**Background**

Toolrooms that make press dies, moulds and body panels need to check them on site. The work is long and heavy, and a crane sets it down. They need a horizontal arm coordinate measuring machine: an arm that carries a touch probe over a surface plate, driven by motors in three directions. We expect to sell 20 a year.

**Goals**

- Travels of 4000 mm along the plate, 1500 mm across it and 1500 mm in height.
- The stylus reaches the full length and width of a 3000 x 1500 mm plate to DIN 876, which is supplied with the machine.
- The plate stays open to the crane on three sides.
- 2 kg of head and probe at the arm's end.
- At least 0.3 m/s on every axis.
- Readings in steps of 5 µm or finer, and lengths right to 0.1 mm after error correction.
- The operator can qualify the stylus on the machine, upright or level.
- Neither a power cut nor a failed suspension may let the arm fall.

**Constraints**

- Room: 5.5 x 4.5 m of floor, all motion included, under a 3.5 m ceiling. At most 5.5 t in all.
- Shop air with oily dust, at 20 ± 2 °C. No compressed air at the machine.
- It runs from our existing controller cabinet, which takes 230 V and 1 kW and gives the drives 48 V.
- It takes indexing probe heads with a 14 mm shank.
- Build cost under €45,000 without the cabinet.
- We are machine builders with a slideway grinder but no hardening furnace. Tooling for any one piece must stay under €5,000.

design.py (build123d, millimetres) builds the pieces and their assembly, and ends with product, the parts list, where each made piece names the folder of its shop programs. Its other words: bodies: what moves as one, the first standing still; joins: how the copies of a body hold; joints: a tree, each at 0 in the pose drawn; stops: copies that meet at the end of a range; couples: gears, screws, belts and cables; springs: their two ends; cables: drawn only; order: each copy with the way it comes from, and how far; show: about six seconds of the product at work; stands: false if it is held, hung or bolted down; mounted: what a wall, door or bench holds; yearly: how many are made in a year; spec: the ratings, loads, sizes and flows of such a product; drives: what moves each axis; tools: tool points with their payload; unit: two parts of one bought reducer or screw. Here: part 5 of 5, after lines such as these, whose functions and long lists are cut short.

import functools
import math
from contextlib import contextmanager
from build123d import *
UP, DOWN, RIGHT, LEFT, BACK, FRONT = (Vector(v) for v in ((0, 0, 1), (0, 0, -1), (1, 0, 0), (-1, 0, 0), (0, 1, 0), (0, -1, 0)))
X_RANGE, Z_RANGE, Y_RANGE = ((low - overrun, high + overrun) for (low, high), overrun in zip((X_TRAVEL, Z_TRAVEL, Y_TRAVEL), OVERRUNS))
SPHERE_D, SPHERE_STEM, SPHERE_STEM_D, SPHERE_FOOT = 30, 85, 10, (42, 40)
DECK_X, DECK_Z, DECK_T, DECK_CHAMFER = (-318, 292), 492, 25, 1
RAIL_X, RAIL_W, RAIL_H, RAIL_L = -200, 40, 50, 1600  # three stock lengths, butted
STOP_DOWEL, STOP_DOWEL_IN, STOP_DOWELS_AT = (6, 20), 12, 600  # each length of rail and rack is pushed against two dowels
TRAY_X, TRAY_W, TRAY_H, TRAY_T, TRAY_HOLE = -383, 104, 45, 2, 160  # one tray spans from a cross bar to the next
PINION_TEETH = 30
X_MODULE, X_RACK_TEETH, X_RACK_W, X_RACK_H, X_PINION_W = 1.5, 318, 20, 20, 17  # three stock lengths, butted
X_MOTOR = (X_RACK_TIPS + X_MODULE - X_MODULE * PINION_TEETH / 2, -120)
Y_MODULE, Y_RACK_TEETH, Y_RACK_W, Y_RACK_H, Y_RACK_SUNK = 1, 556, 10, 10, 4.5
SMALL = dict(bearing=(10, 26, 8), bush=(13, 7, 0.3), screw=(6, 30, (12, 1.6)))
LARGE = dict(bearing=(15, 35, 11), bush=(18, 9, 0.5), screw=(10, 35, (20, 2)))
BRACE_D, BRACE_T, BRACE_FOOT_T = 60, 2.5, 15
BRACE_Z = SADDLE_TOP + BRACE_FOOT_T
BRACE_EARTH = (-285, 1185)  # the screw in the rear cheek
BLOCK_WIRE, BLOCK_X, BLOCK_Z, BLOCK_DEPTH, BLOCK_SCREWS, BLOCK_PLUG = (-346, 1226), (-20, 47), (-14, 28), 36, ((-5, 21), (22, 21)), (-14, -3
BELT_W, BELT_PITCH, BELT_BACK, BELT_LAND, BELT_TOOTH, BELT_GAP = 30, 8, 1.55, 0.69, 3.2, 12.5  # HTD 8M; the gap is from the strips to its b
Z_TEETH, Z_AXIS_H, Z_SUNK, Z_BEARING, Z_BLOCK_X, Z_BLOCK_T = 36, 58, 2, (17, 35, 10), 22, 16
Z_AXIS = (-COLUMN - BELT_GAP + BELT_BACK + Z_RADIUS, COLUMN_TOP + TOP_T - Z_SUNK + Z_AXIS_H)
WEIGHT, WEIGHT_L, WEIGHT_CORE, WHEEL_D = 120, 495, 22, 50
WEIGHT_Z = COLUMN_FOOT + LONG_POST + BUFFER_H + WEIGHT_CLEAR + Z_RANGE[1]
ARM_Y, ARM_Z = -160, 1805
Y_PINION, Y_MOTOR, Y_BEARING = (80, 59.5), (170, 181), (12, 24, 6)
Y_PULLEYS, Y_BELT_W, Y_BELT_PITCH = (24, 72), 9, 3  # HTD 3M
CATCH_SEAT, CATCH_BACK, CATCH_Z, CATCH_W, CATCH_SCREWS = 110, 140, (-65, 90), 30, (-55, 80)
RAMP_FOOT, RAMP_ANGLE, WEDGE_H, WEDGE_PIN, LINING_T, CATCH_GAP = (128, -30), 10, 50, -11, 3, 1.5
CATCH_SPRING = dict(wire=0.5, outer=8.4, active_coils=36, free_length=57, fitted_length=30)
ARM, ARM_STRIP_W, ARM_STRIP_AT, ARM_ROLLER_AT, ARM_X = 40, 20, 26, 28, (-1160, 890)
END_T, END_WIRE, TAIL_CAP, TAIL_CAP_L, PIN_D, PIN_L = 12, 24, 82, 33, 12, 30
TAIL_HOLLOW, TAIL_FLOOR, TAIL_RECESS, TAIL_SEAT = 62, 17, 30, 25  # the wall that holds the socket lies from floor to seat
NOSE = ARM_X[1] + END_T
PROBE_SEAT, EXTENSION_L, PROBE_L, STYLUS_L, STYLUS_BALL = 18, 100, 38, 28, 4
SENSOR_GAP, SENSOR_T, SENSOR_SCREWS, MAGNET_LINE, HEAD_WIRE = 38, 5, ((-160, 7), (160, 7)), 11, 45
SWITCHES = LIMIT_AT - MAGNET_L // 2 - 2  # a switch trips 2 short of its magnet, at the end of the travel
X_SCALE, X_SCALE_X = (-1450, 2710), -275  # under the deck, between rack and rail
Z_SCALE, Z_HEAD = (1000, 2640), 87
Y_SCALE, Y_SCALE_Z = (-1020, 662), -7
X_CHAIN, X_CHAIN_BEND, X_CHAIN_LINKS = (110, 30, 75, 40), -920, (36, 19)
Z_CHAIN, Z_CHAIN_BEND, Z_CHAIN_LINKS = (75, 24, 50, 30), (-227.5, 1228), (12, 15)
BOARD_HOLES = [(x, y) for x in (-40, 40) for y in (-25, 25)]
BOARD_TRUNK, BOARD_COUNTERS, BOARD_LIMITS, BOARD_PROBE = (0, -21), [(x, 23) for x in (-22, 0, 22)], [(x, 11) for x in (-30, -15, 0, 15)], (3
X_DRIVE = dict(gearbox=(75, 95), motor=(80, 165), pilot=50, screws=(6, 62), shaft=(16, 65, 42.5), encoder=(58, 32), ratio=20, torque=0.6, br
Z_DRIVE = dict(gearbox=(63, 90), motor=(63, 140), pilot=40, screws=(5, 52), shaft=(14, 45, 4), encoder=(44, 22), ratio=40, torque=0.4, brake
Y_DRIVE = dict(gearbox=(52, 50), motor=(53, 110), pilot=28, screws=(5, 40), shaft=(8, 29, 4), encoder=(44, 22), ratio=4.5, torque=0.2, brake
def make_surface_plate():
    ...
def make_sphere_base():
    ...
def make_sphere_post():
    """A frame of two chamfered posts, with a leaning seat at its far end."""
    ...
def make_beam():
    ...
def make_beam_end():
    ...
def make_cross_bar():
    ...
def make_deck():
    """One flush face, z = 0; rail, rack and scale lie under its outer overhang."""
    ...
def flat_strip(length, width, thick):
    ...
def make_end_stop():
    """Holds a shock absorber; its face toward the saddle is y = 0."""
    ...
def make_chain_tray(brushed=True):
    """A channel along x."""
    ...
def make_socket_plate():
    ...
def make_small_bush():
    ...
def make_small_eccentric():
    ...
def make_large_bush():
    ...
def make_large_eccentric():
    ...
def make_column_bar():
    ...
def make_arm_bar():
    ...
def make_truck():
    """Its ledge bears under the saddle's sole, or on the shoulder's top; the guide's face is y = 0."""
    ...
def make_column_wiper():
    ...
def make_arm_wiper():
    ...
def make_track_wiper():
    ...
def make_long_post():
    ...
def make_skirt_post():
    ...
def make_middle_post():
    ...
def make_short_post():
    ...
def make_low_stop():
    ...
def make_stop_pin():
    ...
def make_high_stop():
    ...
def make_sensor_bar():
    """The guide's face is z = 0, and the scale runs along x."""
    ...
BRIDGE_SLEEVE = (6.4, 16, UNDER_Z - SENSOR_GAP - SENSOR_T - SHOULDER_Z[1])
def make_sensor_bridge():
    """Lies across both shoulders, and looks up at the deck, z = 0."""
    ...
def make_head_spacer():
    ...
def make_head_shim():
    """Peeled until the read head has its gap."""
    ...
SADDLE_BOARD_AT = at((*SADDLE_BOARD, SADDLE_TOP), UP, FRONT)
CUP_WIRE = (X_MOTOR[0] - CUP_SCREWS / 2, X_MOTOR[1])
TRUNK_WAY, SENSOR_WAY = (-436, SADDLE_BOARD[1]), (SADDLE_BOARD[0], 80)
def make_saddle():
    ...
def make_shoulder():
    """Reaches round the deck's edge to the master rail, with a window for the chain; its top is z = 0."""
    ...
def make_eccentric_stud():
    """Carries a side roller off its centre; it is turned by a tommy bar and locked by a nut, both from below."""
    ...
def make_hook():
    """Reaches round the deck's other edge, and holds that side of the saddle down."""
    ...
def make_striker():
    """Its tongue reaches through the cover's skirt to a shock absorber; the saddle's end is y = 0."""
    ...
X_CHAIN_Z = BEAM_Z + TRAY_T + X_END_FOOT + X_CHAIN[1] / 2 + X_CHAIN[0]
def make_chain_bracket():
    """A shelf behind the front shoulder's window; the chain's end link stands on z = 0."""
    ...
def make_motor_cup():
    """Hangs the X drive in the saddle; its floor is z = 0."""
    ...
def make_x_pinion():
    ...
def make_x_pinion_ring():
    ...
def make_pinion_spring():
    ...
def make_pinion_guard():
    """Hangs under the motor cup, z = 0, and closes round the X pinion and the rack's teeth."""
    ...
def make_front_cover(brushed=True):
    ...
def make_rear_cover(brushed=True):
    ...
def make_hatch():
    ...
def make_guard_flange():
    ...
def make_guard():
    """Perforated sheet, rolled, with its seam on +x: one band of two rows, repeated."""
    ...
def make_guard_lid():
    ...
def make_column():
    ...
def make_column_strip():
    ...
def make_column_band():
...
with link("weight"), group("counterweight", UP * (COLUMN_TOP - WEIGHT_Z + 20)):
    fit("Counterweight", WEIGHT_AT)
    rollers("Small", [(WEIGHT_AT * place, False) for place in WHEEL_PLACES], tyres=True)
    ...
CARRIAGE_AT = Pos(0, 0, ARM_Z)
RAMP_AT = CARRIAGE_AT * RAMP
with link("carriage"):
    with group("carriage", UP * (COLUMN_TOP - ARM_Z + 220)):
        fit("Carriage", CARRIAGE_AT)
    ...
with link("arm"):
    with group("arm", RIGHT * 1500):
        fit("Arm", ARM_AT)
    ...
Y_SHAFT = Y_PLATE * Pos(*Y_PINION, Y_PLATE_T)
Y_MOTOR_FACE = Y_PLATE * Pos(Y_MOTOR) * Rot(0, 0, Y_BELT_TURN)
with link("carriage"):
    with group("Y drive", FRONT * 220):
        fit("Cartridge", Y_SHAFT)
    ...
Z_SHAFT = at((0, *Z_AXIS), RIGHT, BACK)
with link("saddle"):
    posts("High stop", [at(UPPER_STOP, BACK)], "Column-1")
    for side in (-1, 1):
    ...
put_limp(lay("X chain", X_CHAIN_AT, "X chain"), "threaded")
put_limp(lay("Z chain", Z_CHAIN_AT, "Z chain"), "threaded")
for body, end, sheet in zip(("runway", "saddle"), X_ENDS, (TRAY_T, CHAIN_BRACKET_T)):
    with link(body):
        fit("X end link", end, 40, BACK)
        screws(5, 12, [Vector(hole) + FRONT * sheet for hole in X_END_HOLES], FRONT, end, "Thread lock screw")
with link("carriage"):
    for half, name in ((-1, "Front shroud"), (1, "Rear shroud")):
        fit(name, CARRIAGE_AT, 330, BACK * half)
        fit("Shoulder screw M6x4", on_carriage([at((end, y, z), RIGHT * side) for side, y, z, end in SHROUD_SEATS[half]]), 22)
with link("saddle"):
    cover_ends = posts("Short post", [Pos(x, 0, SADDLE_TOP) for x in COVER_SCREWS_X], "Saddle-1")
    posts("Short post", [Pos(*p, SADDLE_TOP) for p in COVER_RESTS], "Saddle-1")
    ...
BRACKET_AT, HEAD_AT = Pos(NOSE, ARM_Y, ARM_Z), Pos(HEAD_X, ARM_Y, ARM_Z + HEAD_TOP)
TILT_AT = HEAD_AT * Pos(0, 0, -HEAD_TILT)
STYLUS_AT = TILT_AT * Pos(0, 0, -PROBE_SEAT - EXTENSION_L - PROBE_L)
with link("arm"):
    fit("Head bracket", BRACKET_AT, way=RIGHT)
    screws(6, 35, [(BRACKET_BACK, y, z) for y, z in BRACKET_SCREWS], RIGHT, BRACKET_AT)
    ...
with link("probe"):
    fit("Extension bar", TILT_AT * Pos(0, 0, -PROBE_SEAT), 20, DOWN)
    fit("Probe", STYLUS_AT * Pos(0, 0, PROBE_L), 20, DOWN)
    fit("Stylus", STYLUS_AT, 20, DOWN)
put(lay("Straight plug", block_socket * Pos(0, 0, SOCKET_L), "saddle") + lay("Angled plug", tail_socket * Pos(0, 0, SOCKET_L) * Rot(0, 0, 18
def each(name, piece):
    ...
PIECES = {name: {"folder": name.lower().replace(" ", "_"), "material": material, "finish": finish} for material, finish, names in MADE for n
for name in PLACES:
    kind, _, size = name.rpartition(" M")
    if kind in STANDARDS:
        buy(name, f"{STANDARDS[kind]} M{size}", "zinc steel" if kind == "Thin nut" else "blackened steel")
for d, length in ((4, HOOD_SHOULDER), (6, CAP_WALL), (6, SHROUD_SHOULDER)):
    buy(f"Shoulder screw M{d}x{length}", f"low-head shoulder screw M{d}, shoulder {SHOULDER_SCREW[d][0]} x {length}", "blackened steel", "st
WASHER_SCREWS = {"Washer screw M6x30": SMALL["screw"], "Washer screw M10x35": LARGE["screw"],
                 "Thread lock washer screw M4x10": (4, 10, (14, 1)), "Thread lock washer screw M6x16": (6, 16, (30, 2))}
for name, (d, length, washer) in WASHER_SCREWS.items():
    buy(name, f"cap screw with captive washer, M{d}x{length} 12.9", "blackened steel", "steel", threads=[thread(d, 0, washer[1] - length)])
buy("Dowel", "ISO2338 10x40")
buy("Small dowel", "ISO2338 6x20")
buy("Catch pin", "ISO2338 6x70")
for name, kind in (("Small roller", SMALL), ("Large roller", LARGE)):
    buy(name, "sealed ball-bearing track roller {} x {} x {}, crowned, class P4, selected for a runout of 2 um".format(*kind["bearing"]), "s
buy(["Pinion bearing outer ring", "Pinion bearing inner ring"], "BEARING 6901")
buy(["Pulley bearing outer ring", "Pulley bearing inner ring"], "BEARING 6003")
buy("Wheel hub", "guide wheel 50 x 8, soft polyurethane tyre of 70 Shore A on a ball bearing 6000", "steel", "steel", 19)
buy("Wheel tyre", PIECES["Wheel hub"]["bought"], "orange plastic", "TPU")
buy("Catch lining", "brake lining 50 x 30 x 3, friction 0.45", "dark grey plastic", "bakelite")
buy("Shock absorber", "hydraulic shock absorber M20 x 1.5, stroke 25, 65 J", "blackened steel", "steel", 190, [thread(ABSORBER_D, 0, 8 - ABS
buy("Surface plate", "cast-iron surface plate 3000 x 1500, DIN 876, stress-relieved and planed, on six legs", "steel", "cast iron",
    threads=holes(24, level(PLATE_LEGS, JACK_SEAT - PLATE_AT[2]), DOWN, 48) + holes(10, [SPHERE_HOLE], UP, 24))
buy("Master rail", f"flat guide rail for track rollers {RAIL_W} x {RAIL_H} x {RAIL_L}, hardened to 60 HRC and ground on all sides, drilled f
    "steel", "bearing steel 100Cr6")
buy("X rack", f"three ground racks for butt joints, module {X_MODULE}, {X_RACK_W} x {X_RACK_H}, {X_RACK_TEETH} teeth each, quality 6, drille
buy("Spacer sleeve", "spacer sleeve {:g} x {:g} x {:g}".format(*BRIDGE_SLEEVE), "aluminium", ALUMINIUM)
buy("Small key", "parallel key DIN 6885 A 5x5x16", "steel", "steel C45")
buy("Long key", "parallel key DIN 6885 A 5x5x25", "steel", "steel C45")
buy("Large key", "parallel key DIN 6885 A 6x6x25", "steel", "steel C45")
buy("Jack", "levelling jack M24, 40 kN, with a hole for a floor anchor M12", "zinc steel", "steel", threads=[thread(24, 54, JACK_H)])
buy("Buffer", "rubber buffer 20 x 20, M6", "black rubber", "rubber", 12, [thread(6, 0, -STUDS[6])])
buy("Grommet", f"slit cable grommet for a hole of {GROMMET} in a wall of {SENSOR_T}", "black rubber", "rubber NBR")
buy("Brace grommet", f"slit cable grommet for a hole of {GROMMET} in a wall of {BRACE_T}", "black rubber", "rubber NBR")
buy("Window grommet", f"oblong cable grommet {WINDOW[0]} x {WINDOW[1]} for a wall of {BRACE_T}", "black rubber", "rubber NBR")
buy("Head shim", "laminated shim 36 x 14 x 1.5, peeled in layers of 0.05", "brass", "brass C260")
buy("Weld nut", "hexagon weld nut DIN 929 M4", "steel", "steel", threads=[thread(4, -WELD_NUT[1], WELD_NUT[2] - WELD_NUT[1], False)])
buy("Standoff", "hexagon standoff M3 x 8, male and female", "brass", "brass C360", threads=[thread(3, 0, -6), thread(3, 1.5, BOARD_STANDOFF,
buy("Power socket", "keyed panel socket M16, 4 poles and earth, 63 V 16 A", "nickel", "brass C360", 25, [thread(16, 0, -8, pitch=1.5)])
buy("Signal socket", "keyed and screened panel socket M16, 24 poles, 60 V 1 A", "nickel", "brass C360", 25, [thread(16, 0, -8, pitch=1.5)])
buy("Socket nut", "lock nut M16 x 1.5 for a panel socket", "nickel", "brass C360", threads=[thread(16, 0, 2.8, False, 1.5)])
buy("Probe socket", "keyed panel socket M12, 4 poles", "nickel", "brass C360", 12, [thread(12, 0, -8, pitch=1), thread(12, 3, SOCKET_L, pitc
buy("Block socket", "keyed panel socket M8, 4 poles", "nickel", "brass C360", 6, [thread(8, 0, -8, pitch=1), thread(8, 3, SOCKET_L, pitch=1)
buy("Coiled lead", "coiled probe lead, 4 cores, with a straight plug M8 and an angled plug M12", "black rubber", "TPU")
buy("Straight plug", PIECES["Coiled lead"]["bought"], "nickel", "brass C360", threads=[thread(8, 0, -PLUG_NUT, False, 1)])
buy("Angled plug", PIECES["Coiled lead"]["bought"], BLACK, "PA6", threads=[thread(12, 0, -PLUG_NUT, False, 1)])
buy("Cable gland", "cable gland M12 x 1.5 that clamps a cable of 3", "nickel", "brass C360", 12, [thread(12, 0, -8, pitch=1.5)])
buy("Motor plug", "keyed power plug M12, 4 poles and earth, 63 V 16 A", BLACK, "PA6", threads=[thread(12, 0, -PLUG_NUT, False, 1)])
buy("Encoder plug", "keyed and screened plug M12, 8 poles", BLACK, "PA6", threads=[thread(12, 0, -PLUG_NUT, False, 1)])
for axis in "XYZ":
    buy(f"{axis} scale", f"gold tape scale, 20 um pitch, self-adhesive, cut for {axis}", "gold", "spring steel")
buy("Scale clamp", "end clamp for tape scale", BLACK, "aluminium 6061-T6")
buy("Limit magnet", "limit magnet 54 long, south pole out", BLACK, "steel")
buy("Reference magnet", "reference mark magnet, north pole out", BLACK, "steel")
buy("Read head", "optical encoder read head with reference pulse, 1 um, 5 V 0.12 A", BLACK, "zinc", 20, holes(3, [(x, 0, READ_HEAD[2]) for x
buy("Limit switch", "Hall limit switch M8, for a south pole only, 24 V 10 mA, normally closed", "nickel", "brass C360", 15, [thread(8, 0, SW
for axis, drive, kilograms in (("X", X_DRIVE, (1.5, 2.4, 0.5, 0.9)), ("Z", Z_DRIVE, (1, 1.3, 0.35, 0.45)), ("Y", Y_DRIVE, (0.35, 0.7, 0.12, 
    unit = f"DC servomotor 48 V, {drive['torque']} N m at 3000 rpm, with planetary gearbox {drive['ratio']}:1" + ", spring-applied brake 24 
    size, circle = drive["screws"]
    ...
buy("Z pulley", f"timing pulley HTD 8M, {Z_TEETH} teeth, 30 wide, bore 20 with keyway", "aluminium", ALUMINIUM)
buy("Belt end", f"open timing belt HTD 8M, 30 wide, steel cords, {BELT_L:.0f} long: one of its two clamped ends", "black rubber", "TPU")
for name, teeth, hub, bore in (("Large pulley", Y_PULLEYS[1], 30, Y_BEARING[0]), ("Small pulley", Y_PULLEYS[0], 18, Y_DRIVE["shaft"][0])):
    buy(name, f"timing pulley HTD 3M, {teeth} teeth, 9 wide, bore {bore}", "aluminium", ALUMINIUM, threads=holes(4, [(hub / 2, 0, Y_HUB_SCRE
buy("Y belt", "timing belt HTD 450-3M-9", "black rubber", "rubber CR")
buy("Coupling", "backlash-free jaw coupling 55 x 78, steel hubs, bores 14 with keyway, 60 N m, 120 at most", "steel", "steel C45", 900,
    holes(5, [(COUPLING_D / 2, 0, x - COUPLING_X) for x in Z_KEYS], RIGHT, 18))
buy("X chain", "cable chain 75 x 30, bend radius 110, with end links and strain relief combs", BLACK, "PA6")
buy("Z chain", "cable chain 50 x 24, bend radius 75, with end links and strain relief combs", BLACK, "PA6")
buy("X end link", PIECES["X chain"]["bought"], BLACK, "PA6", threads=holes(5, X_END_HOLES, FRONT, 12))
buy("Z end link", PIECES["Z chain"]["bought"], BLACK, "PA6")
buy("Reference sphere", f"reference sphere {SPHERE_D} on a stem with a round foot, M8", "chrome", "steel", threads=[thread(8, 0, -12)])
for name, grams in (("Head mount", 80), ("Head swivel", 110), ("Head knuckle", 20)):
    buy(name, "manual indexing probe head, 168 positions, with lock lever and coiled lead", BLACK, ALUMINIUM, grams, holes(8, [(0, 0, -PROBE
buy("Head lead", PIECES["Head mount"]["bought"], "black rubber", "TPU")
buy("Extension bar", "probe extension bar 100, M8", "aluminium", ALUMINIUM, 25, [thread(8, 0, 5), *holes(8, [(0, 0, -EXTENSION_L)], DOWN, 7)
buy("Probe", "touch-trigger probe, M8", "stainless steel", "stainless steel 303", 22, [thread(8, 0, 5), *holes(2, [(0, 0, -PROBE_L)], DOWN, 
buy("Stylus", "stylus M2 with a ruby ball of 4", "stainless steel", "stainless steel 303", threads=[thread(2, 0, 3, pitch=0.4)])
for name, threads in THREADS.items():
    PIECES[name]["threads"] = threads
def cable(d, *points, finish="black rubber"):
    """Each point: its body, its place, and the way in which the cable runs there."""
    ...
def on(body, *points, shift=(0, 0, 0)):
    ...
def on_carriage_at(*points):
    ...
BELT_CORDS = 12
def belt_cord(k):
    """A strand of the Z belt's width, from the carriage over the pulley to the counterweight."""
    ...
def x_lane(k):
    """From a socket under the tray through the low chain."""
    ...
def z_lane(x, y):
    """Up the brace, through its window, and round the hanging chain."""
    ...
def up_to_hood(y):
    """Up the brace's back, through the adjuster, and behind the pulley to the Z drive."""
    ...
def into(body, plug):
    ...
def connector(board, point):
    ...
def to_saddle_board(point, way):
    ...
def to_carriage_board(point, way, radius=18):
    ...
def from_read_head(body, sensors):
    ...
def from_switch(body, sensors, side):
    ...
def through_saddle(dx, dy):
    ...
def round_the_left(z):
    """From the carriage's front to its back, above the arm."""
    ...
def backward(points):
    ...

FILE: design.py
X_PLUG_TOP = x_plugs[1].position.Z
Y_SENSORS_AT, Z_SENSORS_AT = CARRIAGE_AT * Y_SENSORS, CARRIAGE_AT * Z_SENSORS

POWER_CABLES = [
    cable(7, *x_lane(-2), *on("saddle", ((-409, -72, 445), UP), ((*CUP_WIRE, 575), UP), ((*CUP_WIRE, 650), UP)), *into("saddle", x_plugs[0])),
    cable(7, *x_lane(-1), *on("saddle", ((-421, -3, 500), UP), ((-421, -3, BRACE_Z + 60), UP)), *up_to_hood(-3), *on("saddle", ((180, 10, 3046), RIGHT + FRONT * 0.3)), *into("saddle", z_plugs[0])),
    cable(7, *x_lane(0), *z_lane(-408, -7), *on_carriage_at(((-150, 50, -30), BACK + UP * 0.4), ((-90, 165, -10), RIGHT), ((90, 165, 30), RIGHT + UP * 0.4), ((185, 50, 190), FRONT + UP * 0.3)),
          *into("carriage", y_plugs[0])),
]
TRUNKS = [
    cable(9, *x_lane(1), *z_lane(-396, 7), *on_carriage_at(((-150, 60, -5), BACK + UP), ((-145, 145, 80), UP + BACK * 0.3 + RIGHT * 0.3)), *to_carriage_board(BOARD_TRUNK, RIGHT, 28)),
    cable(9, *x_lane(2), *on("saddle", ((-372, 30, 428), BACK + LEFT * 0.4 + UP * 0.3), ((*TRUNK_WAY, 540), UP), ((*TRUNK_WAY, 608), UP), (connector(SADDLE_BOARD_AT, BOARD_TRUNK) + UP * 5 + LEFT * 5, RIGHT))),
]
EARTH_WIRE = cable(3, *on("saddle", ((BRACE_EARTH[0], BRACE_INSIDE - 4, BRACE_Z + BRACE_EARTH[1]), DOWN)), *z_lane(0, 15)[4:],
                   *on_carriage_at(((-160, 75, -40), BACK + UP), ((-150, 135, 45), UP + BACK * 0.3 + RIGHT * 0.5)), *to_carriage_board(BOARD_HOLES[0], RIGHT), finish="#7a9a2a plastic")
SENSOR_CABLES = [
    cable(4.5, *from_read_head("saddle", X_SENSORS), *on("saddle", ((-300, -30, 402), LEFT + BACK * 0.6), ((-338, 20, 440), UP + BACK + LEFT * 0.4)), *through_saddle(5, 0),
          *to_saddle_board(BOARD_COUNTERS[2], BACK)),
    cable(3, *from_switch("saddle", X_SENSORS, 1), *on("saddle", ((-298, 25 - SWITCHES, 392), BACK + LEFT * 0.4), ((-334, -10, 420), BACK + UP * 0.6), ((-350, 30, 455), BACK + UP + LEFT * 0.5)),
          *through_saddle(-4, -4), *to_saddle_board(BOARD_LIMITS[3], BACK)),
    cable(3, *from_switch("saddle", X_SENSORS, -1), *on("saddle", ((-308, SWITCHES - 8, 392), LEFT + FRONT * 0.4), ((-338, 108, 432), UP + LEFT * 0.3 + FRONT * 0.3)), *through_saddle(-4, 4),
          *to_saddle_board(BOARD_LIMITS[2], BACK)),
    cable(4.5, *backward(into("saddle", x_plugs[1])), *on("saddle", ((-320, X_MOTOR[1], X_PLUG_TOP + 24), RIGHT), ((-296, X_MOTOR[1], X_PLUG_TOP), DOWN), ((-296, X_MOTOR[1], 668), DOWN),
                   ((-288, -90, 647), BACK), ((-284, 110, 648), BACK)), *to_saddle_board(BOARD_COUNTERS[0], LEFT)),
    cable(4.5, *backward(to_saddle_board(BOARD_COUNTERS[1], BACK)), *on("saddle", ((BRACE_WIRE[0], 50, BRACE_Z + BRACE_WIRE[1]), FRONT), ((BRACE_WIRE[0], 22, BRACE_Z + BRACE_WIRE[1]), FRONT), ((-372, 4, 690), UP)),
          *up_to_hood(3.5), *on("saddle", ((370, 42, Z_AXIS[1]), RIGHT)), *into("saddle", z_plugs[1])),
    cable(4.5, *from_read_head("carriage", Z_SENSORS_AT), *to_carriage_board(BOARD_COUNTERS[2], LEFT)),
    cable(3, *from_switch("carriage", Z_SENSORS_AT, 1), *on_carriage_at(((-10, 165, 205), DOWN + LEFT)), *to_carriage_board(BOARD_LIMITS[3], DOWN)),
    cable(3, *from_switch("carriage", Z_SENSORS_AT, -1), *on_carriage_at(((-10, 175, -25), UP + LEFT)), *to_carriage_board(BOARD_LIMITS[0], UP)),
    cable(4.5, *from_read_head("carriage", Y_SENSORS_AT), *on_carriage_at(((15, -270, 0), LEFT)), *round_the_left(116), *to_carriage_board(BOARD_COUNTERS[0], RIGHT, 36)),
    cable(3, *from_switch("carriage", Y_SENSORS_AT, 1), *on_carriage_at(((SWITCHES - 30, -280, -5), LEFT), ((0, -280, 5), LEFT)), *round_the_left(124), *to_carriage_board(BOARD_LIMITS[1], RIGHT, 32)),
    cable(3, *from_switch("carriage", Y_SENSORS_AT, -1), *on_carriage_at(((5 - SWITCHES, -276, 28), UP)), *round_the_left(131), *to_carriage_board(BOARD_LIMITS[2], RIGHT, 32)),
    cable(4.5, *backward(into("carriage", y_plugs[1])), *on_carriage_at(((160, 90, 170), BACK), ((70, 165, 130), LEFT)), *to_carriage_board(BOARD_COUNTERS[1], LEFT, 30)),
    cable(3, *on("saddle", (BLOCK_SEAT + (BLOCK_X[0] + 8, *BLOCK_PLUG), RIGHT), (BLOCK_SEAT, BACK), ((-348, -18, 1205), DOWN), ((-356, -23, 1085), DOWN), ((-395, -8, 60), DOWN),
                 shift=(0, 0, BRACE_Z)), *on("saddle", ((-395, -8, 590), DOWN), ((-374, 36, 550), BACK + RIGHT * 0.2)), *through_saddle(4, 7)[1:], *to_saddle_board(BOARD_PROBE, BACK)),

    cable(3, *on("arm", ((ARM_X[0] - END_T - TAIL_FLOOR, 0, 0), RIGHT + DOWN), ((ARM_X[0] - END_T + 2, 0, -END_WIRE), RIGHT), ((ARM_X[0] + 40, 0, -END_WIRE), RIGHT), ((ARM_X[1] - 40, 0, END_WIRE), RIGHT),
                 ((NOSE - 8, 0, END_WIRE), RIGHT), shift=(0, ARM_Y, ARM_Z))),
]


if __name__ == "__main__":
    assembly = Compound(children=[
        *each("Beam", make_beam()),  # Beam
        *each("Beam end", make_beam_end()),  # Beam end
        *each("Deck", make_deck()),  # Deck
        *each("Cross bar", make_cross_bar()),  # Cross bar
        *each("Chain tray", make_chain_tray()),  # Chain tray
        *each("Socket plate", make_socket_plate()),  # Socket plate
        *each("Jack", make_jack()),  # Jack
        *each("Power socket", make_panel_socket(16, SOCKET_L)),  # Power socket
        *each("Signal socket", make_panel_socket(16, SOCKET_L)),  # Signal socket
        *each("Socket nut", make_nut(16, 19, 2.8)),  # Socket nut
        *each("Master rail", make_master_rail()),  # Master rail
        *each("X rack", make_x_rack()),  # X rack
        *each("X scale", make_scale(X_SCALE)),  # X scale
        *each("Limit magnet", flat_strip(*LIMIT_MAGNET)),  # Limit magnet
        *each("Reference magnet", flat_strip(*REFERENCE_MAGNET)),  # Reference magnet
        *each("Surface plate", make_surface_plate()),  # Surface plate
        *each("Sphere base", make_sphere_base()),  # Sphere base
        *each("Sphere post", make_sphere_post()),  # Sphere post
        *each("Reference sphere", make_reference_sphere()),  # Reference sphere
        *each("Saddle", make_saddle()),  # Saddle
        *each("Shoulder", make_shoulder()),  # Shoulder
        *each("Truck", make_truck()),  # Truck
        *each("Large bush", make_large_bush()),  # Large bush
        *each("Large eccentric", make_large_eccentric()),  # Large eccentric
        *each("Large roller", make_roller(*LARGE["bearing"])),  # Large roller
        *each("Eccentric stud", make_eccentric_stud()),  # Eccentric stud
        *each("Hook", make_hook()),  # Hook
        *each("Striker", make_striker()),  # Striker
        *each("Spacer sleeve", make_ring(*BRIDGE_SLEEVE)),  # Spacer sleeve
        *each("Sensor bridge", make_sensor_bridge()),  # Sensor bridge
        *each("Grommet", make_grommet(SENSOR_T)),  # Grommet
        *each("Brace grommet", make_grommet(BRACE_T)),  # Brace grommet
        *each("Window grommet", make_window_grommet()),  # Window grommet
        *each("Head shim", make_head_shim()),  # Head shim
        *each("Head spacer", make_head_spacer()),  # Head spacer
        *each("Read head", make_read_head()),  # Read head
        *each("Limit switch", make_limit_switch()),  # Limit switch
        *each("Chain bracket", make_chain_bracket()),  # Chain bracket
        *each("Middle post", make_middle_post()),  # Middle post
        *each("Buffer", make_buffer()),  # Buffer
        *each("Scale clamp", flat_strip(*SCALE_CLAMP)),  # Scale clamp
        *each("End stop", make_end_stop()),  # End stop
        *each("Shock absorber", make_shock_absorber()),  # Shock absorber
        *each("Motor cup", make_motor_cup()),  # Motor cup
        *each("X gearbox", make_gearbox(X_DRIVE)),  # X gearbox
        *each("X motor", make_motor(X_DRIVE)),  # X motor
        *each("X output shaft", make_output_shaft(X_DRIVE)),  # X output shaft
        *each("X armature", make_armature(X_DRIVE)),  # X armature
        *each("X brake", make_brake()),  # X brake
        *each("X encoder", make_encoder(X_DRIVE)),  # X encoder
        *each("Small key", make_key(*SMALL_KEY)),  # Small key
        *each("X pinion", make_x_pinion()),  # X pinion
        *each("X pinion ring", make_x_pinion_ring()),  # X pinion ring
        *each("Pinion spring", make_pinion_spring()),  # Pinion spring
        *each("Pinion guard", make_pinion_guard()),  # Pinion guard
        *each("Standoff", make_standoff()),  # Standoff
        *each("Junction board", make_junction_board()),  # Junction board
        *each("Dowel", make_pin(10, 0, 40)),  # Dowel
        *each("Small dowel", make_pin(STOP_DOWEL[0], 0, STOP_DOWEL[1])),  # Small dowel
        *each("Foot plate", make_foot_plate()),  # Foot plate
        *each("Long post", make_long_post()),  # Long post
        *each("Column", make_column()),  # Column
        *each("Column strip", make_column_strip()),  # Column strip
        *each("Column band", make_column_band()),  # Column band
        *each("Strip keeper", make_strip_keeper()),  # Strip keeper
        *each("Z scale", make_scale(Z_SCALE)),  # Z scale
        *each("Counterweight", make_counterweight()),  # Counterweight
        *each("Small bush", make_small_bush()),  # Small bush
        *each("Small eccentric", make_small_eccentric()),  # Small eccentric
        *each("Wheel hub", make_roller(*SMALL["bearing"])),  # Wheel hub
        *each("Wheel tyre", make_ring(SMALL["bearing"][1], WHEEL_D, SMALL["bearing"][2])),  # Wheel tyre
        *each("Trim plate", make_trim_plate()),  # Trim plate
        *each("Belt anchor", make_belt_anchor()),  # Belt anchor
        *each("Belt end", make_belt_end()),  # Belt end
        *each("Belt clamp", make_belt_clamp()),  # Belt clamp
        *each("Carriage", make_carriage()),  # Carriage
        *each("Column bar", make_column_bar()),  # Column bar
        *each("Small roller", make_roller(*SMALL["bearing"])),  # Small roller
        *each("Arm bar", make_arm_bar()),  # Arm bar
        *each("Column wiper", make_column_wiper()),  # Column wiper
        *each("Arm wiper", make_arm_wiper()),  # Arm wiper
        *each("Chain block", make_chain_block()),  # Chain block
        *each("Catch housing", make_catch_housing()),  # Catch housing
        *each("Catch pin", make_pin(6, 0, 70)),  # Catch pin
        *each("Catch spring", make_catch_spring()),  # Catch spring
        *each("Catch wedge", make_catch_wedge()),  # Catch wedge
        *each("Catch lining", flat_strip(WEDGE_H, CATCH_W, LINING_T)),  # Catch lining
        *each("Red block", make_red_block()),  # Red block
        *each("Block socket", make_panel_socket(8, SOCKET_L)),  # Block socket
        *each("Probe socket", make_panel_socket(12, SOCKET_L)),  # Probe socket
        *each("Short post", make_short_post()),  # Short post
        *each("Lower cap", make_lower_cap()),  # Lower cap
        *each("Sensor bar", make_sensor_bar()),  # Sensor bar
        *each("Arm", make_arm()),  # Arm
        *each("Arm strip", make_arm_strip()),  # Arm strip
        *each("Arm band", make_arm_band()),  # Arm band
        *each("Y rack", make_y_rack()),  # Y rack
        *each("Y scale", make_scale(Y_SCALE)),  # Y scale
        *each("End plate", make_end_plate()),  # End plate
        *each("Cable gland", make_cable_gland()),  # Cable gland
        *each("Tail cap", make_tail_cap()),  # Tail cap
        *each("Stop pin", make_stop_pin()),  # Stop pin
        *each("Low stop", make_low_stop()),  # Low stop
        *each("High stop", make_high_stop()),  # High stop
        *each("Weld nut", make_weld_nut()),  # Weld nut
        *each("Cartridge", make_cartridge()),  # Cartridge
        *each("Pinion bearing outer ring", make_outer_ring(*Y_BEARING)),  # Pinion bearing outer ring
        *each("Pinion bearing inner ring", make_inner_ring(*Y_BEARING)),  # Pinion bearing inner ring
        *each("Y pinion", make_y_pinion()),  # Y pinion
        *each("Y pinion ring", make_y_pinion_ring()),  # Y pinion ring
        *each("Drive plate", make_drive_plate()),  # Drive plate
        *each("Y gearbox", make_gearbox(Y_DRIVE)),  # Y gearbox
        *each("Y motor", make_motor(Y_DRIVE)),  # Y motor
        *each("Y output shaft", make_output_shaft(Y_DRIVE)),  # Y output shaft
        *each("Y armature", make_armature(Y_DRIVE)),  # Y armature
        *each("Y encoder", make_encoder(Y_DRIVE)),  # Y encoder
        *each("Large pulley", make_y_pulley(Y_PULLEYS[1], Y_BEARING[0], 30)),  # Large pulley
        *each("Small pulley", make_y_pulley(Y_PULLEYS[0], Y_DRIVE["shaft"][0], 18)),  # Small pulley
        *each("Y belt", make_y_belt()),  # Y belt
        *each("Upper cap", make_upper_cap()),  # Upper cap
        *each("Brace foot", make_brace_foot()),  # Brace foot
        *each("Brace web", make_brace_web()),  # Brace web
        *each("Chain shoe", make_chain_shoe()),  # Chain shoe
        *each("Front cheek", make_front_cheek()),  # Front cheek
        *each("Rear cheek", make_rear_cheek()),  # Rear cheek
        *each("Brace head", make_brace_head()),  # Brace head
        *each("Adjuster", make_adjuster()),  # Adjuster
        *each("Adjuster flange", make_adjuster_flange()),  # Adjuster flange
        *each("Top plate", make_top_plate()),  # Top plate
        *each("Hood floor", make_hood_floor()),  # Hood floor
        *each("Pulley shaft", make_pulley_shaft()),  # Pulley shaft
        *each("Large key", make_key(*LARGE_KEY)),  # Large key
        *each("Long key", make_key(*LONG_KEY)),  # Long key
        *each("Z pulley", make_z_pulley()),  # Z pulley
        *each("Pulley bearing outer ring", make_outer_ring(*Z_BEARING)),  # Pulley bearing outer ring
        *each("Pulley bearing inner ring", make_inner_ring(*Z_BEARING)),  # Pulley bearing inner ring
        *each("Bearing block", make_bearing_block()),  # Bearing block
        *each("Belt keeper", make_belt_keeper()),  # Belt keeper
        *each("Coupling", make_coupling()),  # Coupling
        *each("Motor bracket", make_motor_bracket()),  # Motor bracket
        *each("Z gearbox", make_gearbox(Z_DRIVE)),  # Z gearbox
        *each("Z motor", make_motor(Z_DRIVE)),  # Z motor
        *each("Z output shaft", make_output_shaft(Z_DRIVE)),  # Z output shaft
        *each("Z armature", make_armature(Z_DRIVE)),  # Z armature
        *each("Z brake", make_brake()),  # Z brake
        *each("Z encoder", make_encoder(Z_DRIVE)),  # Z encoder
        *each("Motor plug", make_straight_plug()),  # Motor plug
        *each("Encoder plug", make_straight_plug()),  # Encoder plug
        *each("Short hood", make_short_hood()),  # Short hood
        *each("Long hood", make_long_hood()),  # Long hood
        *each("X chain", make_chain(*X_CHAIN, X_CHAIN_LINKS)),  # X chain
        *each("Z chain", make_chain(*Z_CHAIN, Z_CHAIN_LINKS)),  # Z chain
        *each("X end link", make_x_end_link()),  # X end link
        *each("Z end link", make_z_end_link()),  # Z end link
        *each("Front shroud", make_front_shroud()),  # Front shroud
        *each("Rear shroud", make_rear_shroud()),  # Rear shroud
        *each("Skirt post", make_skirt_post()),  # Skirt post
        *each("Front cover", make_front_cover()),  # Front cover
        *each("Track wiper", make_track_wiper()),  # Track wiper
        *each("Rear cover", make_rear_cover()),  # Rear cover
        *each("Hatch", make_hatch()),  # Hatch
        *each("Guard flange", make_guard_flange()),  # Guard flange
        *each("Guard", make_guard()),  # Guard
        *each("Guard lid", make_guard_lid()),  # Guard lid
        *each("Head bracket", make_head_bracket()),  # Head bracket
        *each("Head mount", make_head_mount()),  # Head mount
        *each("Head swivel", make_head_swivel()),  # Head swivel
        *each("Head knuckle", make_head_knuckle()),  # Head knuckle
        *each("Extension bar", make_extension()),  # Extension bar
        *each("Probe", make_probe()),  # Probe
        *each("Stylus", make_stylus()),  # Stylus
        *each("Straight plug", make_slim_plug()),  # Straight plug
        *each("Angled plug", make_angled_plug()),  # Angled plug
        *each("Coiled lead", make_coiled_lead()),  # Coiled lead
        *each("Head lead", make_head_lead()),  # Head lead
        *each("Button screw M3x8", make_button_screw(3, 8)),  # Button screw M3x8
        *each("Button screw M6x12", make_button_screw(6, 12)),  # Button screw M6x12
        *each("Thread lock washer screw M4x10", make_cap_screw(*WASHER_SCREWS["Thread lock washer screw M4x10"])),  # Thread lock washer screw M4x10
        *each("Thread lock washer screw M6x16", make_cap_screw(*WASHER_SCREWS["Thread lock washer screw M6x16"])),  # Thread lock washer screw M6x16
        *each("Screw M3x6", make_cap_screw(3, 6)),  # Screw M3x6
        *each("Screw M3x35", make_cap_screw(3, 35)),  # Screw M3x35
        *each("Screw M4x16", make_cap_screw(4, 16)),  # Screw M4x16
        *each("Screw M5x8", make_cap_screw(5, 8)),  # Screw M5x8
        *each("Screw M5x16", make_cap_screw(5, 16)),  # Screw M5x16
        *each("Screw M5x20", make_cap_screw(5, 20)),  # Screw M5x20
        *each("Screw M5x25", make_cap_screw(5, 25)),  # Screw M5x25
        *each("Screw M5x50", make_cap_screw(5, 50)),  # Screw M5x50
        *each("Screw M6x12", make_cap_screw(6, 12)),  # Screw M6x12
        *each("Screw M6x16", make_cap_screw(6, 16)),  # Screw M6x16
        *each("Screw M6x20", make_cap_screw(6, 20)),  # Screw M6x20
        *each("Screw M6x30", make_cap_screw(6, 30)),  # Screw M6x30
        *each("Screw M6x35", make_cap_screw(6, 35)),  # Screw M6x35
        *each("Screw M8x25", make_cap_screw(8, 25)),  # Screw M8x25
        *each("Screw M8x40", make_cap_screw(8, 40)),  # Screw M8x40
        *each("Screw M8x50", make_cap_screw(8, 50)),  # Screw M8x50
        *each("Screw M10x35", make_cap_screw(10, 35)),  # Screw M10x35
        *each("Screw M12x40", make_cap_screw(12, 40)),  # Screw M12x40
        *each("Screw M12x45", make_cap_screw(12, 45)),  # Screw M12x45
        *each("Screw M16x40", make_cap_screw(16, 40)),  # Screw M16x40
        *each("Screw M16x140", make_cap_screw(16, 140)),  # Screw M16x140
        *each("Thread lock set screw M4x6", make_set_screw(4, 6)),  # Thread lock set screw M4x6
        *each("Thread lock set screw M4x8", make_set_screw(4, 8)),  # Thread lock set screw M4x8
        *each("Thread lock set screw M5x16", make_set_screw(5, 16)),  # Thread lock set screw M5x16
        *each("Set screw M8x25", make_set_screw(8, 25)),  # Set screw M8x25
        *each("Shoulder screw M4x4", make_shoulder_screw(4, 4)),  # Shoulder screw M4x4
        *each("Shoulder screw M6x3", make_shoulder_screw(6, 3)),  # Shoulder screw M6x3
        *each("Shoulder screw M6x4", make_shoulder_screw(6, 4)),  # Shoulder screw M6x4
        *each("Stud M10x160", make_pin(10, -160, 0)),  # Stud M10x160
        *each("Thin nut M5", make_nut(5, 8, 2.7)),  # Thin nut M5
        *each("Thin nut M8x1", make_nut(8, 13, 4)),  # Thin nut M8x1
        *each("Thin nut M16x1.5", make_nut(16, 24, 8)),  # Thin nut M16x1.5
        *each("Thin nut M24", make_nut(24, 36, 12)),  # Thin nut M24
        *each("Thin nut M24x2", make_nut(24, 36, 12)),  # Thin nut M24x2
        *each("Thread lock button screw M4x8", make_button_screw(4, 8)),  # Thread lock button screw M4x8
        *each("Thread lock screw M3x8", make_cap_screw(3, 8)),  # Thread lock screw M3x8
        *each("Thread lock screw M3x25", make_cap_screw(3, 25)),  # Thread lock screw M3x25
        *each("Thread lock screw M4x12", make_cap_screw(4, 12)),  # Thread lock screw M4x12
        *each("Thread lock screw M5x12", make_cap_screw(5, 12)),  # Thread lock screw M5x12
        *each("Thread lock screw M5x16", make_cap_screw(5, 16)),  # Thread lock screw M5x16
        *each("Washer screw M6x30", make_cap_screw(*WASHER_SCREWS["Washer screw M6x30"])),  # Washer screw M6x30
        *each("Washer screw M10x35", make_cap_screw(*WASHER_SCREWS["Washer screw M10x35"])),  # Washer screw M10x35
    ])

X_TURN = -360 / (math.pi * X_MODULE * PINION_TEETH)
Z_TURN = -360 / (Z_TEETH * BELT_PITCH)
Y_TURN = 360 / (math.pi * Y_MODULE * PINION_TEETH)
Y_BELT_RATIO = Y_PULLEYS[1] / Y_PULLEYS[0]
SPHERE_CENTRE = (place_of("Reference sphere-1") * Pos(0, 0, SPHERE_STEM)).position
TOUCH = numbers(SPHERE_CENTRE + UP * (SPHERE_D + STYLUS_BALL) / 2 - (STYLUS_AT * Pos(0, 0, -STYLUS_L)).position)  # brings the stylus onto the sphere's pole


def hinge(name, on, place, way, **words):
    return {"name": name, "type": "hinge", "on": on, "moves": name, "at": numbers(place.position), "axis": numbers(way), **words}


def slide(name, on, moves, point, way, travel, share=1, **words):
    return {"name": name, "type": "slide", "on": on, "moves": moves, "at": list(point), "axis": numbers(way), "range": sorted(share * end for end in travel), **words}


product = {
    "name": "Horizontal arm coordinate measuring machine",
    "yearly": 20,
    "pieces": PIECES,
    "bodies": BODIES,
    "joins": JOINS,

    "joints": [
        slide("X", "runway", "saddle", (RAIL_X, 0, DECK_Z), BACK, X_RANGE),
        slide("Z", "saddle", "carriage", (0, 0, ARM_Z), UP, Z_RANGE),
        slide("Y", "carriage", "arm", (0, ARM_Y, ARM_Z), RIGHT, Y_RANGE),
        hinge("head", "arm", HEAD_AT, UP, holds_by=["Head mount-1", "Head swivel-1"]),
        hinge("probe", "head", TILT_AT, FRONT, range=[0, 90], holds_by=["Head swivel-1", "Head knuckle-1"]),
        slide("weight", "saddle", "weight", (0, 0, WEIGHT_Z), UP, Z_RANGE, -1),
        slide("catch", "carriage", "catch", numbers(RAMP_AT.position), axis_of(RAMP_AT), (0, round(WEDGE_STROKE, 2))),
        hinge("X pinion", "saddle", X_FACE, UP),
        hinge("X rotor", "saddle", X_FACE, UP),
        hinge("Z pulley", "saddle", Z_SHAFT, RIGHT),
        hinge("Z rotor", "saddle", Z_SHAFT, RIGHT),
        hinge("Y pinion", "carriage", Y_SHAFT, FRONT),
        hinge("Y output", "carriage", Y_MOTOR_FACE, FRONT),
        hinge("Y rotor", "carriage", Y_MOTOR_FACE, FRONT),
        slide("X chain", "runway", "X chain", (TRAY_X, X_CHAIN_BEND, X_CHAIN_Z), BACK, X_RANGE, 0.5, slack=True),
        slide("Z chain", "saddle", "Z chain", (Z_CHAIN_BEND[0], 0, Z_CHAIN_BEND[1]), UP, Z_RANGE, 0.5, slack=True),
    ],
    "stops": [
        {"joint": "X", "at": X_RANGE[0], "between": ["Striker-1", "Shock absorber-1"]},
        {"joint": "X", "at": X_RANGE[1], "between": ["Striker-2", "Shock absorber-2"]},
        {"joint": "Z", "at": Z_RANGE[0], "between": ["Column bar-4", low_buffer]},
        {"joint": "Z", "at": Z_RANGE[1], "between": [high_buffer, "High stop-1"]},
        {"joint": "Y", "at": Y_RANGE[0], "between": ["Stop pin-1", arm_buffers[1]]},
        {"joint": "Y", "at": Y_RANGE[1], "between": ["Stop pin-2", arm_buffers[0]]},
        {"joint": "catch", "at": 0, "between": ["Catch wedge-1", "Catch housing-1"]},
        {"joint": "catch", "at": round(WEDGE_STROKE, 2), "between": ["Catch lining-1", "Column-1"]},
    ],
    "couples": [
        {"follows": "X pinion", "drive": "X", "ratio": X_TURN, "between": ["X pinion-1", "X rack-1"]},
        {"follows": "X rotor", "drive": "X pinion", "ratio": X_DRIVE["ratio"], "between": ["X armature-1", "X output shaft-1"], "unit": True},
        {"follows": "weight", "drive": "Z", "ratio": -1, "cable": True},
        {"follows": "Z pulley", "drive": "Z", "ratio": Z_TURN, "cable": True},
        {"follows": "Z rotor", "drive": "Z pulley", "ratio": Z_DRIVE["ratio"], "between": ["Z armature-1", "Z output shaft-1"], "unit": True},
        {"follows": "Y pinion", "drive": "Y", "ratio": Y_TURN, "between": ["Y pinion-1", "Y rack-1"]},
        {"follows": "Y output", "drive": "Y pinion", "ratio": Y_BELT_RATIO, "between": ["Small pulley-1", "Large pulley-1"], "belt": "Y belt-1"},
        {"follows": "Y rotor", "drive": "Y output", "ratio": Y_DRIVE["ratio"], "between": ["Y armature-1", "Y output shaft-1"], "unit": True},
        {"follows": "X chain", "drive": "X", "ratio": 0.5, "cable": True},
        {"follows": "Z chain", "drive": "Z", "ratio": 0.5, "cable": True},
    ],
    # Rated force = torque x ratio x efficiency (0.9 in X, 0.85 in Z and Y) / pitch radius; speeds are at 3000 rpm or just under.
    "drives": [
        {"joint": "X", "by": ["X motor-1", "X armature-1"], "rated": 480, "peak": 1440, "speed": 350, "brake": True},
        {"joint": "Z", "by": ["Z motor-1", "Z armature-1"], "rated": 295, "peak": 890, "speed": 350, "brake": True},
        {"joint": "Y", "by": ["Y motor-1", "Y armature-1"], "rated": 150, "peak": 400, "speed": 349},
    ],
    "tools": [{"on": "Head bracket-1", "at": numbers(HEAD_AT.position), "payload_kg": 2}],
    "springs": [
        {"copy": "Coiled lead-1", "from": ["saddle", numbers(COIL_ENDS[0])], "to": ["arm", numbers(COIL_ENDS[1])]},
        {"copy": "Catch spring-1", "from": ["carriage", numbers(place_of("Catch spring-1").position)],
         "to": ["catch", numbers((place_of("Catch spring-1") * Pos(0, 0, CATCH_SPRING["fitted_length"])).position)]},
    ],
    # Supply, from the controller's cabinet (230 V, 1 kW), which is left out:
    #   48 V, 20 A, through a fuse each and the drive contactor to three amplifiers. The stop buttons on cabinet and console, a following error of 0.5 mm
    #   and a loss of the mains each drop the contactor and the brakes' relay. The brakes then stop X in 35 mm and Z in 12; a break contact of the
    #   contactor lays 6.8 ohms across the Y motor, which stops the arm in 12.
    #   24 V, 3 A, to the brakes' relay and, through each trunk and a fuse of 1 A, to the two junction boards.
    #   5 V, 0.5 A, from each board's converter to its encoders and read heads.
    # X motor and brake (24 V, 0.4 A): amplifier X, 15 A peak, and the brakes' relay, first power cable (2 x 1.5 and 2 x 0.5 mm2).
    # Z motor and brake (24 V, 0.4 A): amplifier Z, 10 A peak, and the brakes' relay, second power cable (2 x 1.5 and 2 x 0.5 mm2).
    # Y motor: amplifier Y, 5 A peak, third power cable (2 x 1.5 mm2).
    # Each power cable has an earth core from its socket's shell, on the runway, to its motor's frame; a wire from the brace's screw earths the carriage.
    # Each motor and encoder has a keyed M12 socket. The boards' plugs pass the adjuster and the grommets' holes end-on, and the slit grommets follow.
    # A limit switch makes its amplifier brake at peak current, short of the buffer: in 24 mm in X, 11 in Z and 6 in Y. The shock absorbers take X's 34 J unbraked.
    # Carriage board, first trunk: Y and Z read heads and Y encoder, each with its reference pulse, to three counters; four limit switches to their inputs.
    # Saddle board, second trunk: X read head, X and Z encoders, each with its reference pulse, to three counters; two limit switches and the probe to their inputs.
    # The probe's line runs from the saddle board up the brace, and through the red block, the coiled lead and the hollow arm to the head.
    "cables": [belt_cord(k) for k in range(BELT_CORDS)] + POWER_CABLES + TRUNKS + [EARTH_WIRE] + SENSOR_CABLES,
    "order": ORDER,
    # The jacks are anchored to the floor, which alone keeps runway and plate in line; the anchors belong to the foundation.
    "stands": False,
    "mounted": runway_feet + plate_feet,
    "show": [
        {"move": {"X": TOUCH[1], "Z": -250, "Y": TOUCH[0]}, "seconds": 1.5},
        {"move": {"Z": TOUCH[2]}, "seconds": 1},
        {"move": {"Z": -250}, "seconds": 1},
        {"move": {"Z": 300, "Y": 500, "probe": 90}, "seconds": 1.5},
        {"move": {"X": 900, "head": 90}, "seconds": 1.5},
        {"move": {"X": 0, "Z": 0, "Y": 0, "head": 0, "probe": 0}, "seconds": 2},
    ],
    "spec": {"grams": 4600000, "volts": 48, "watts": 1000},
}
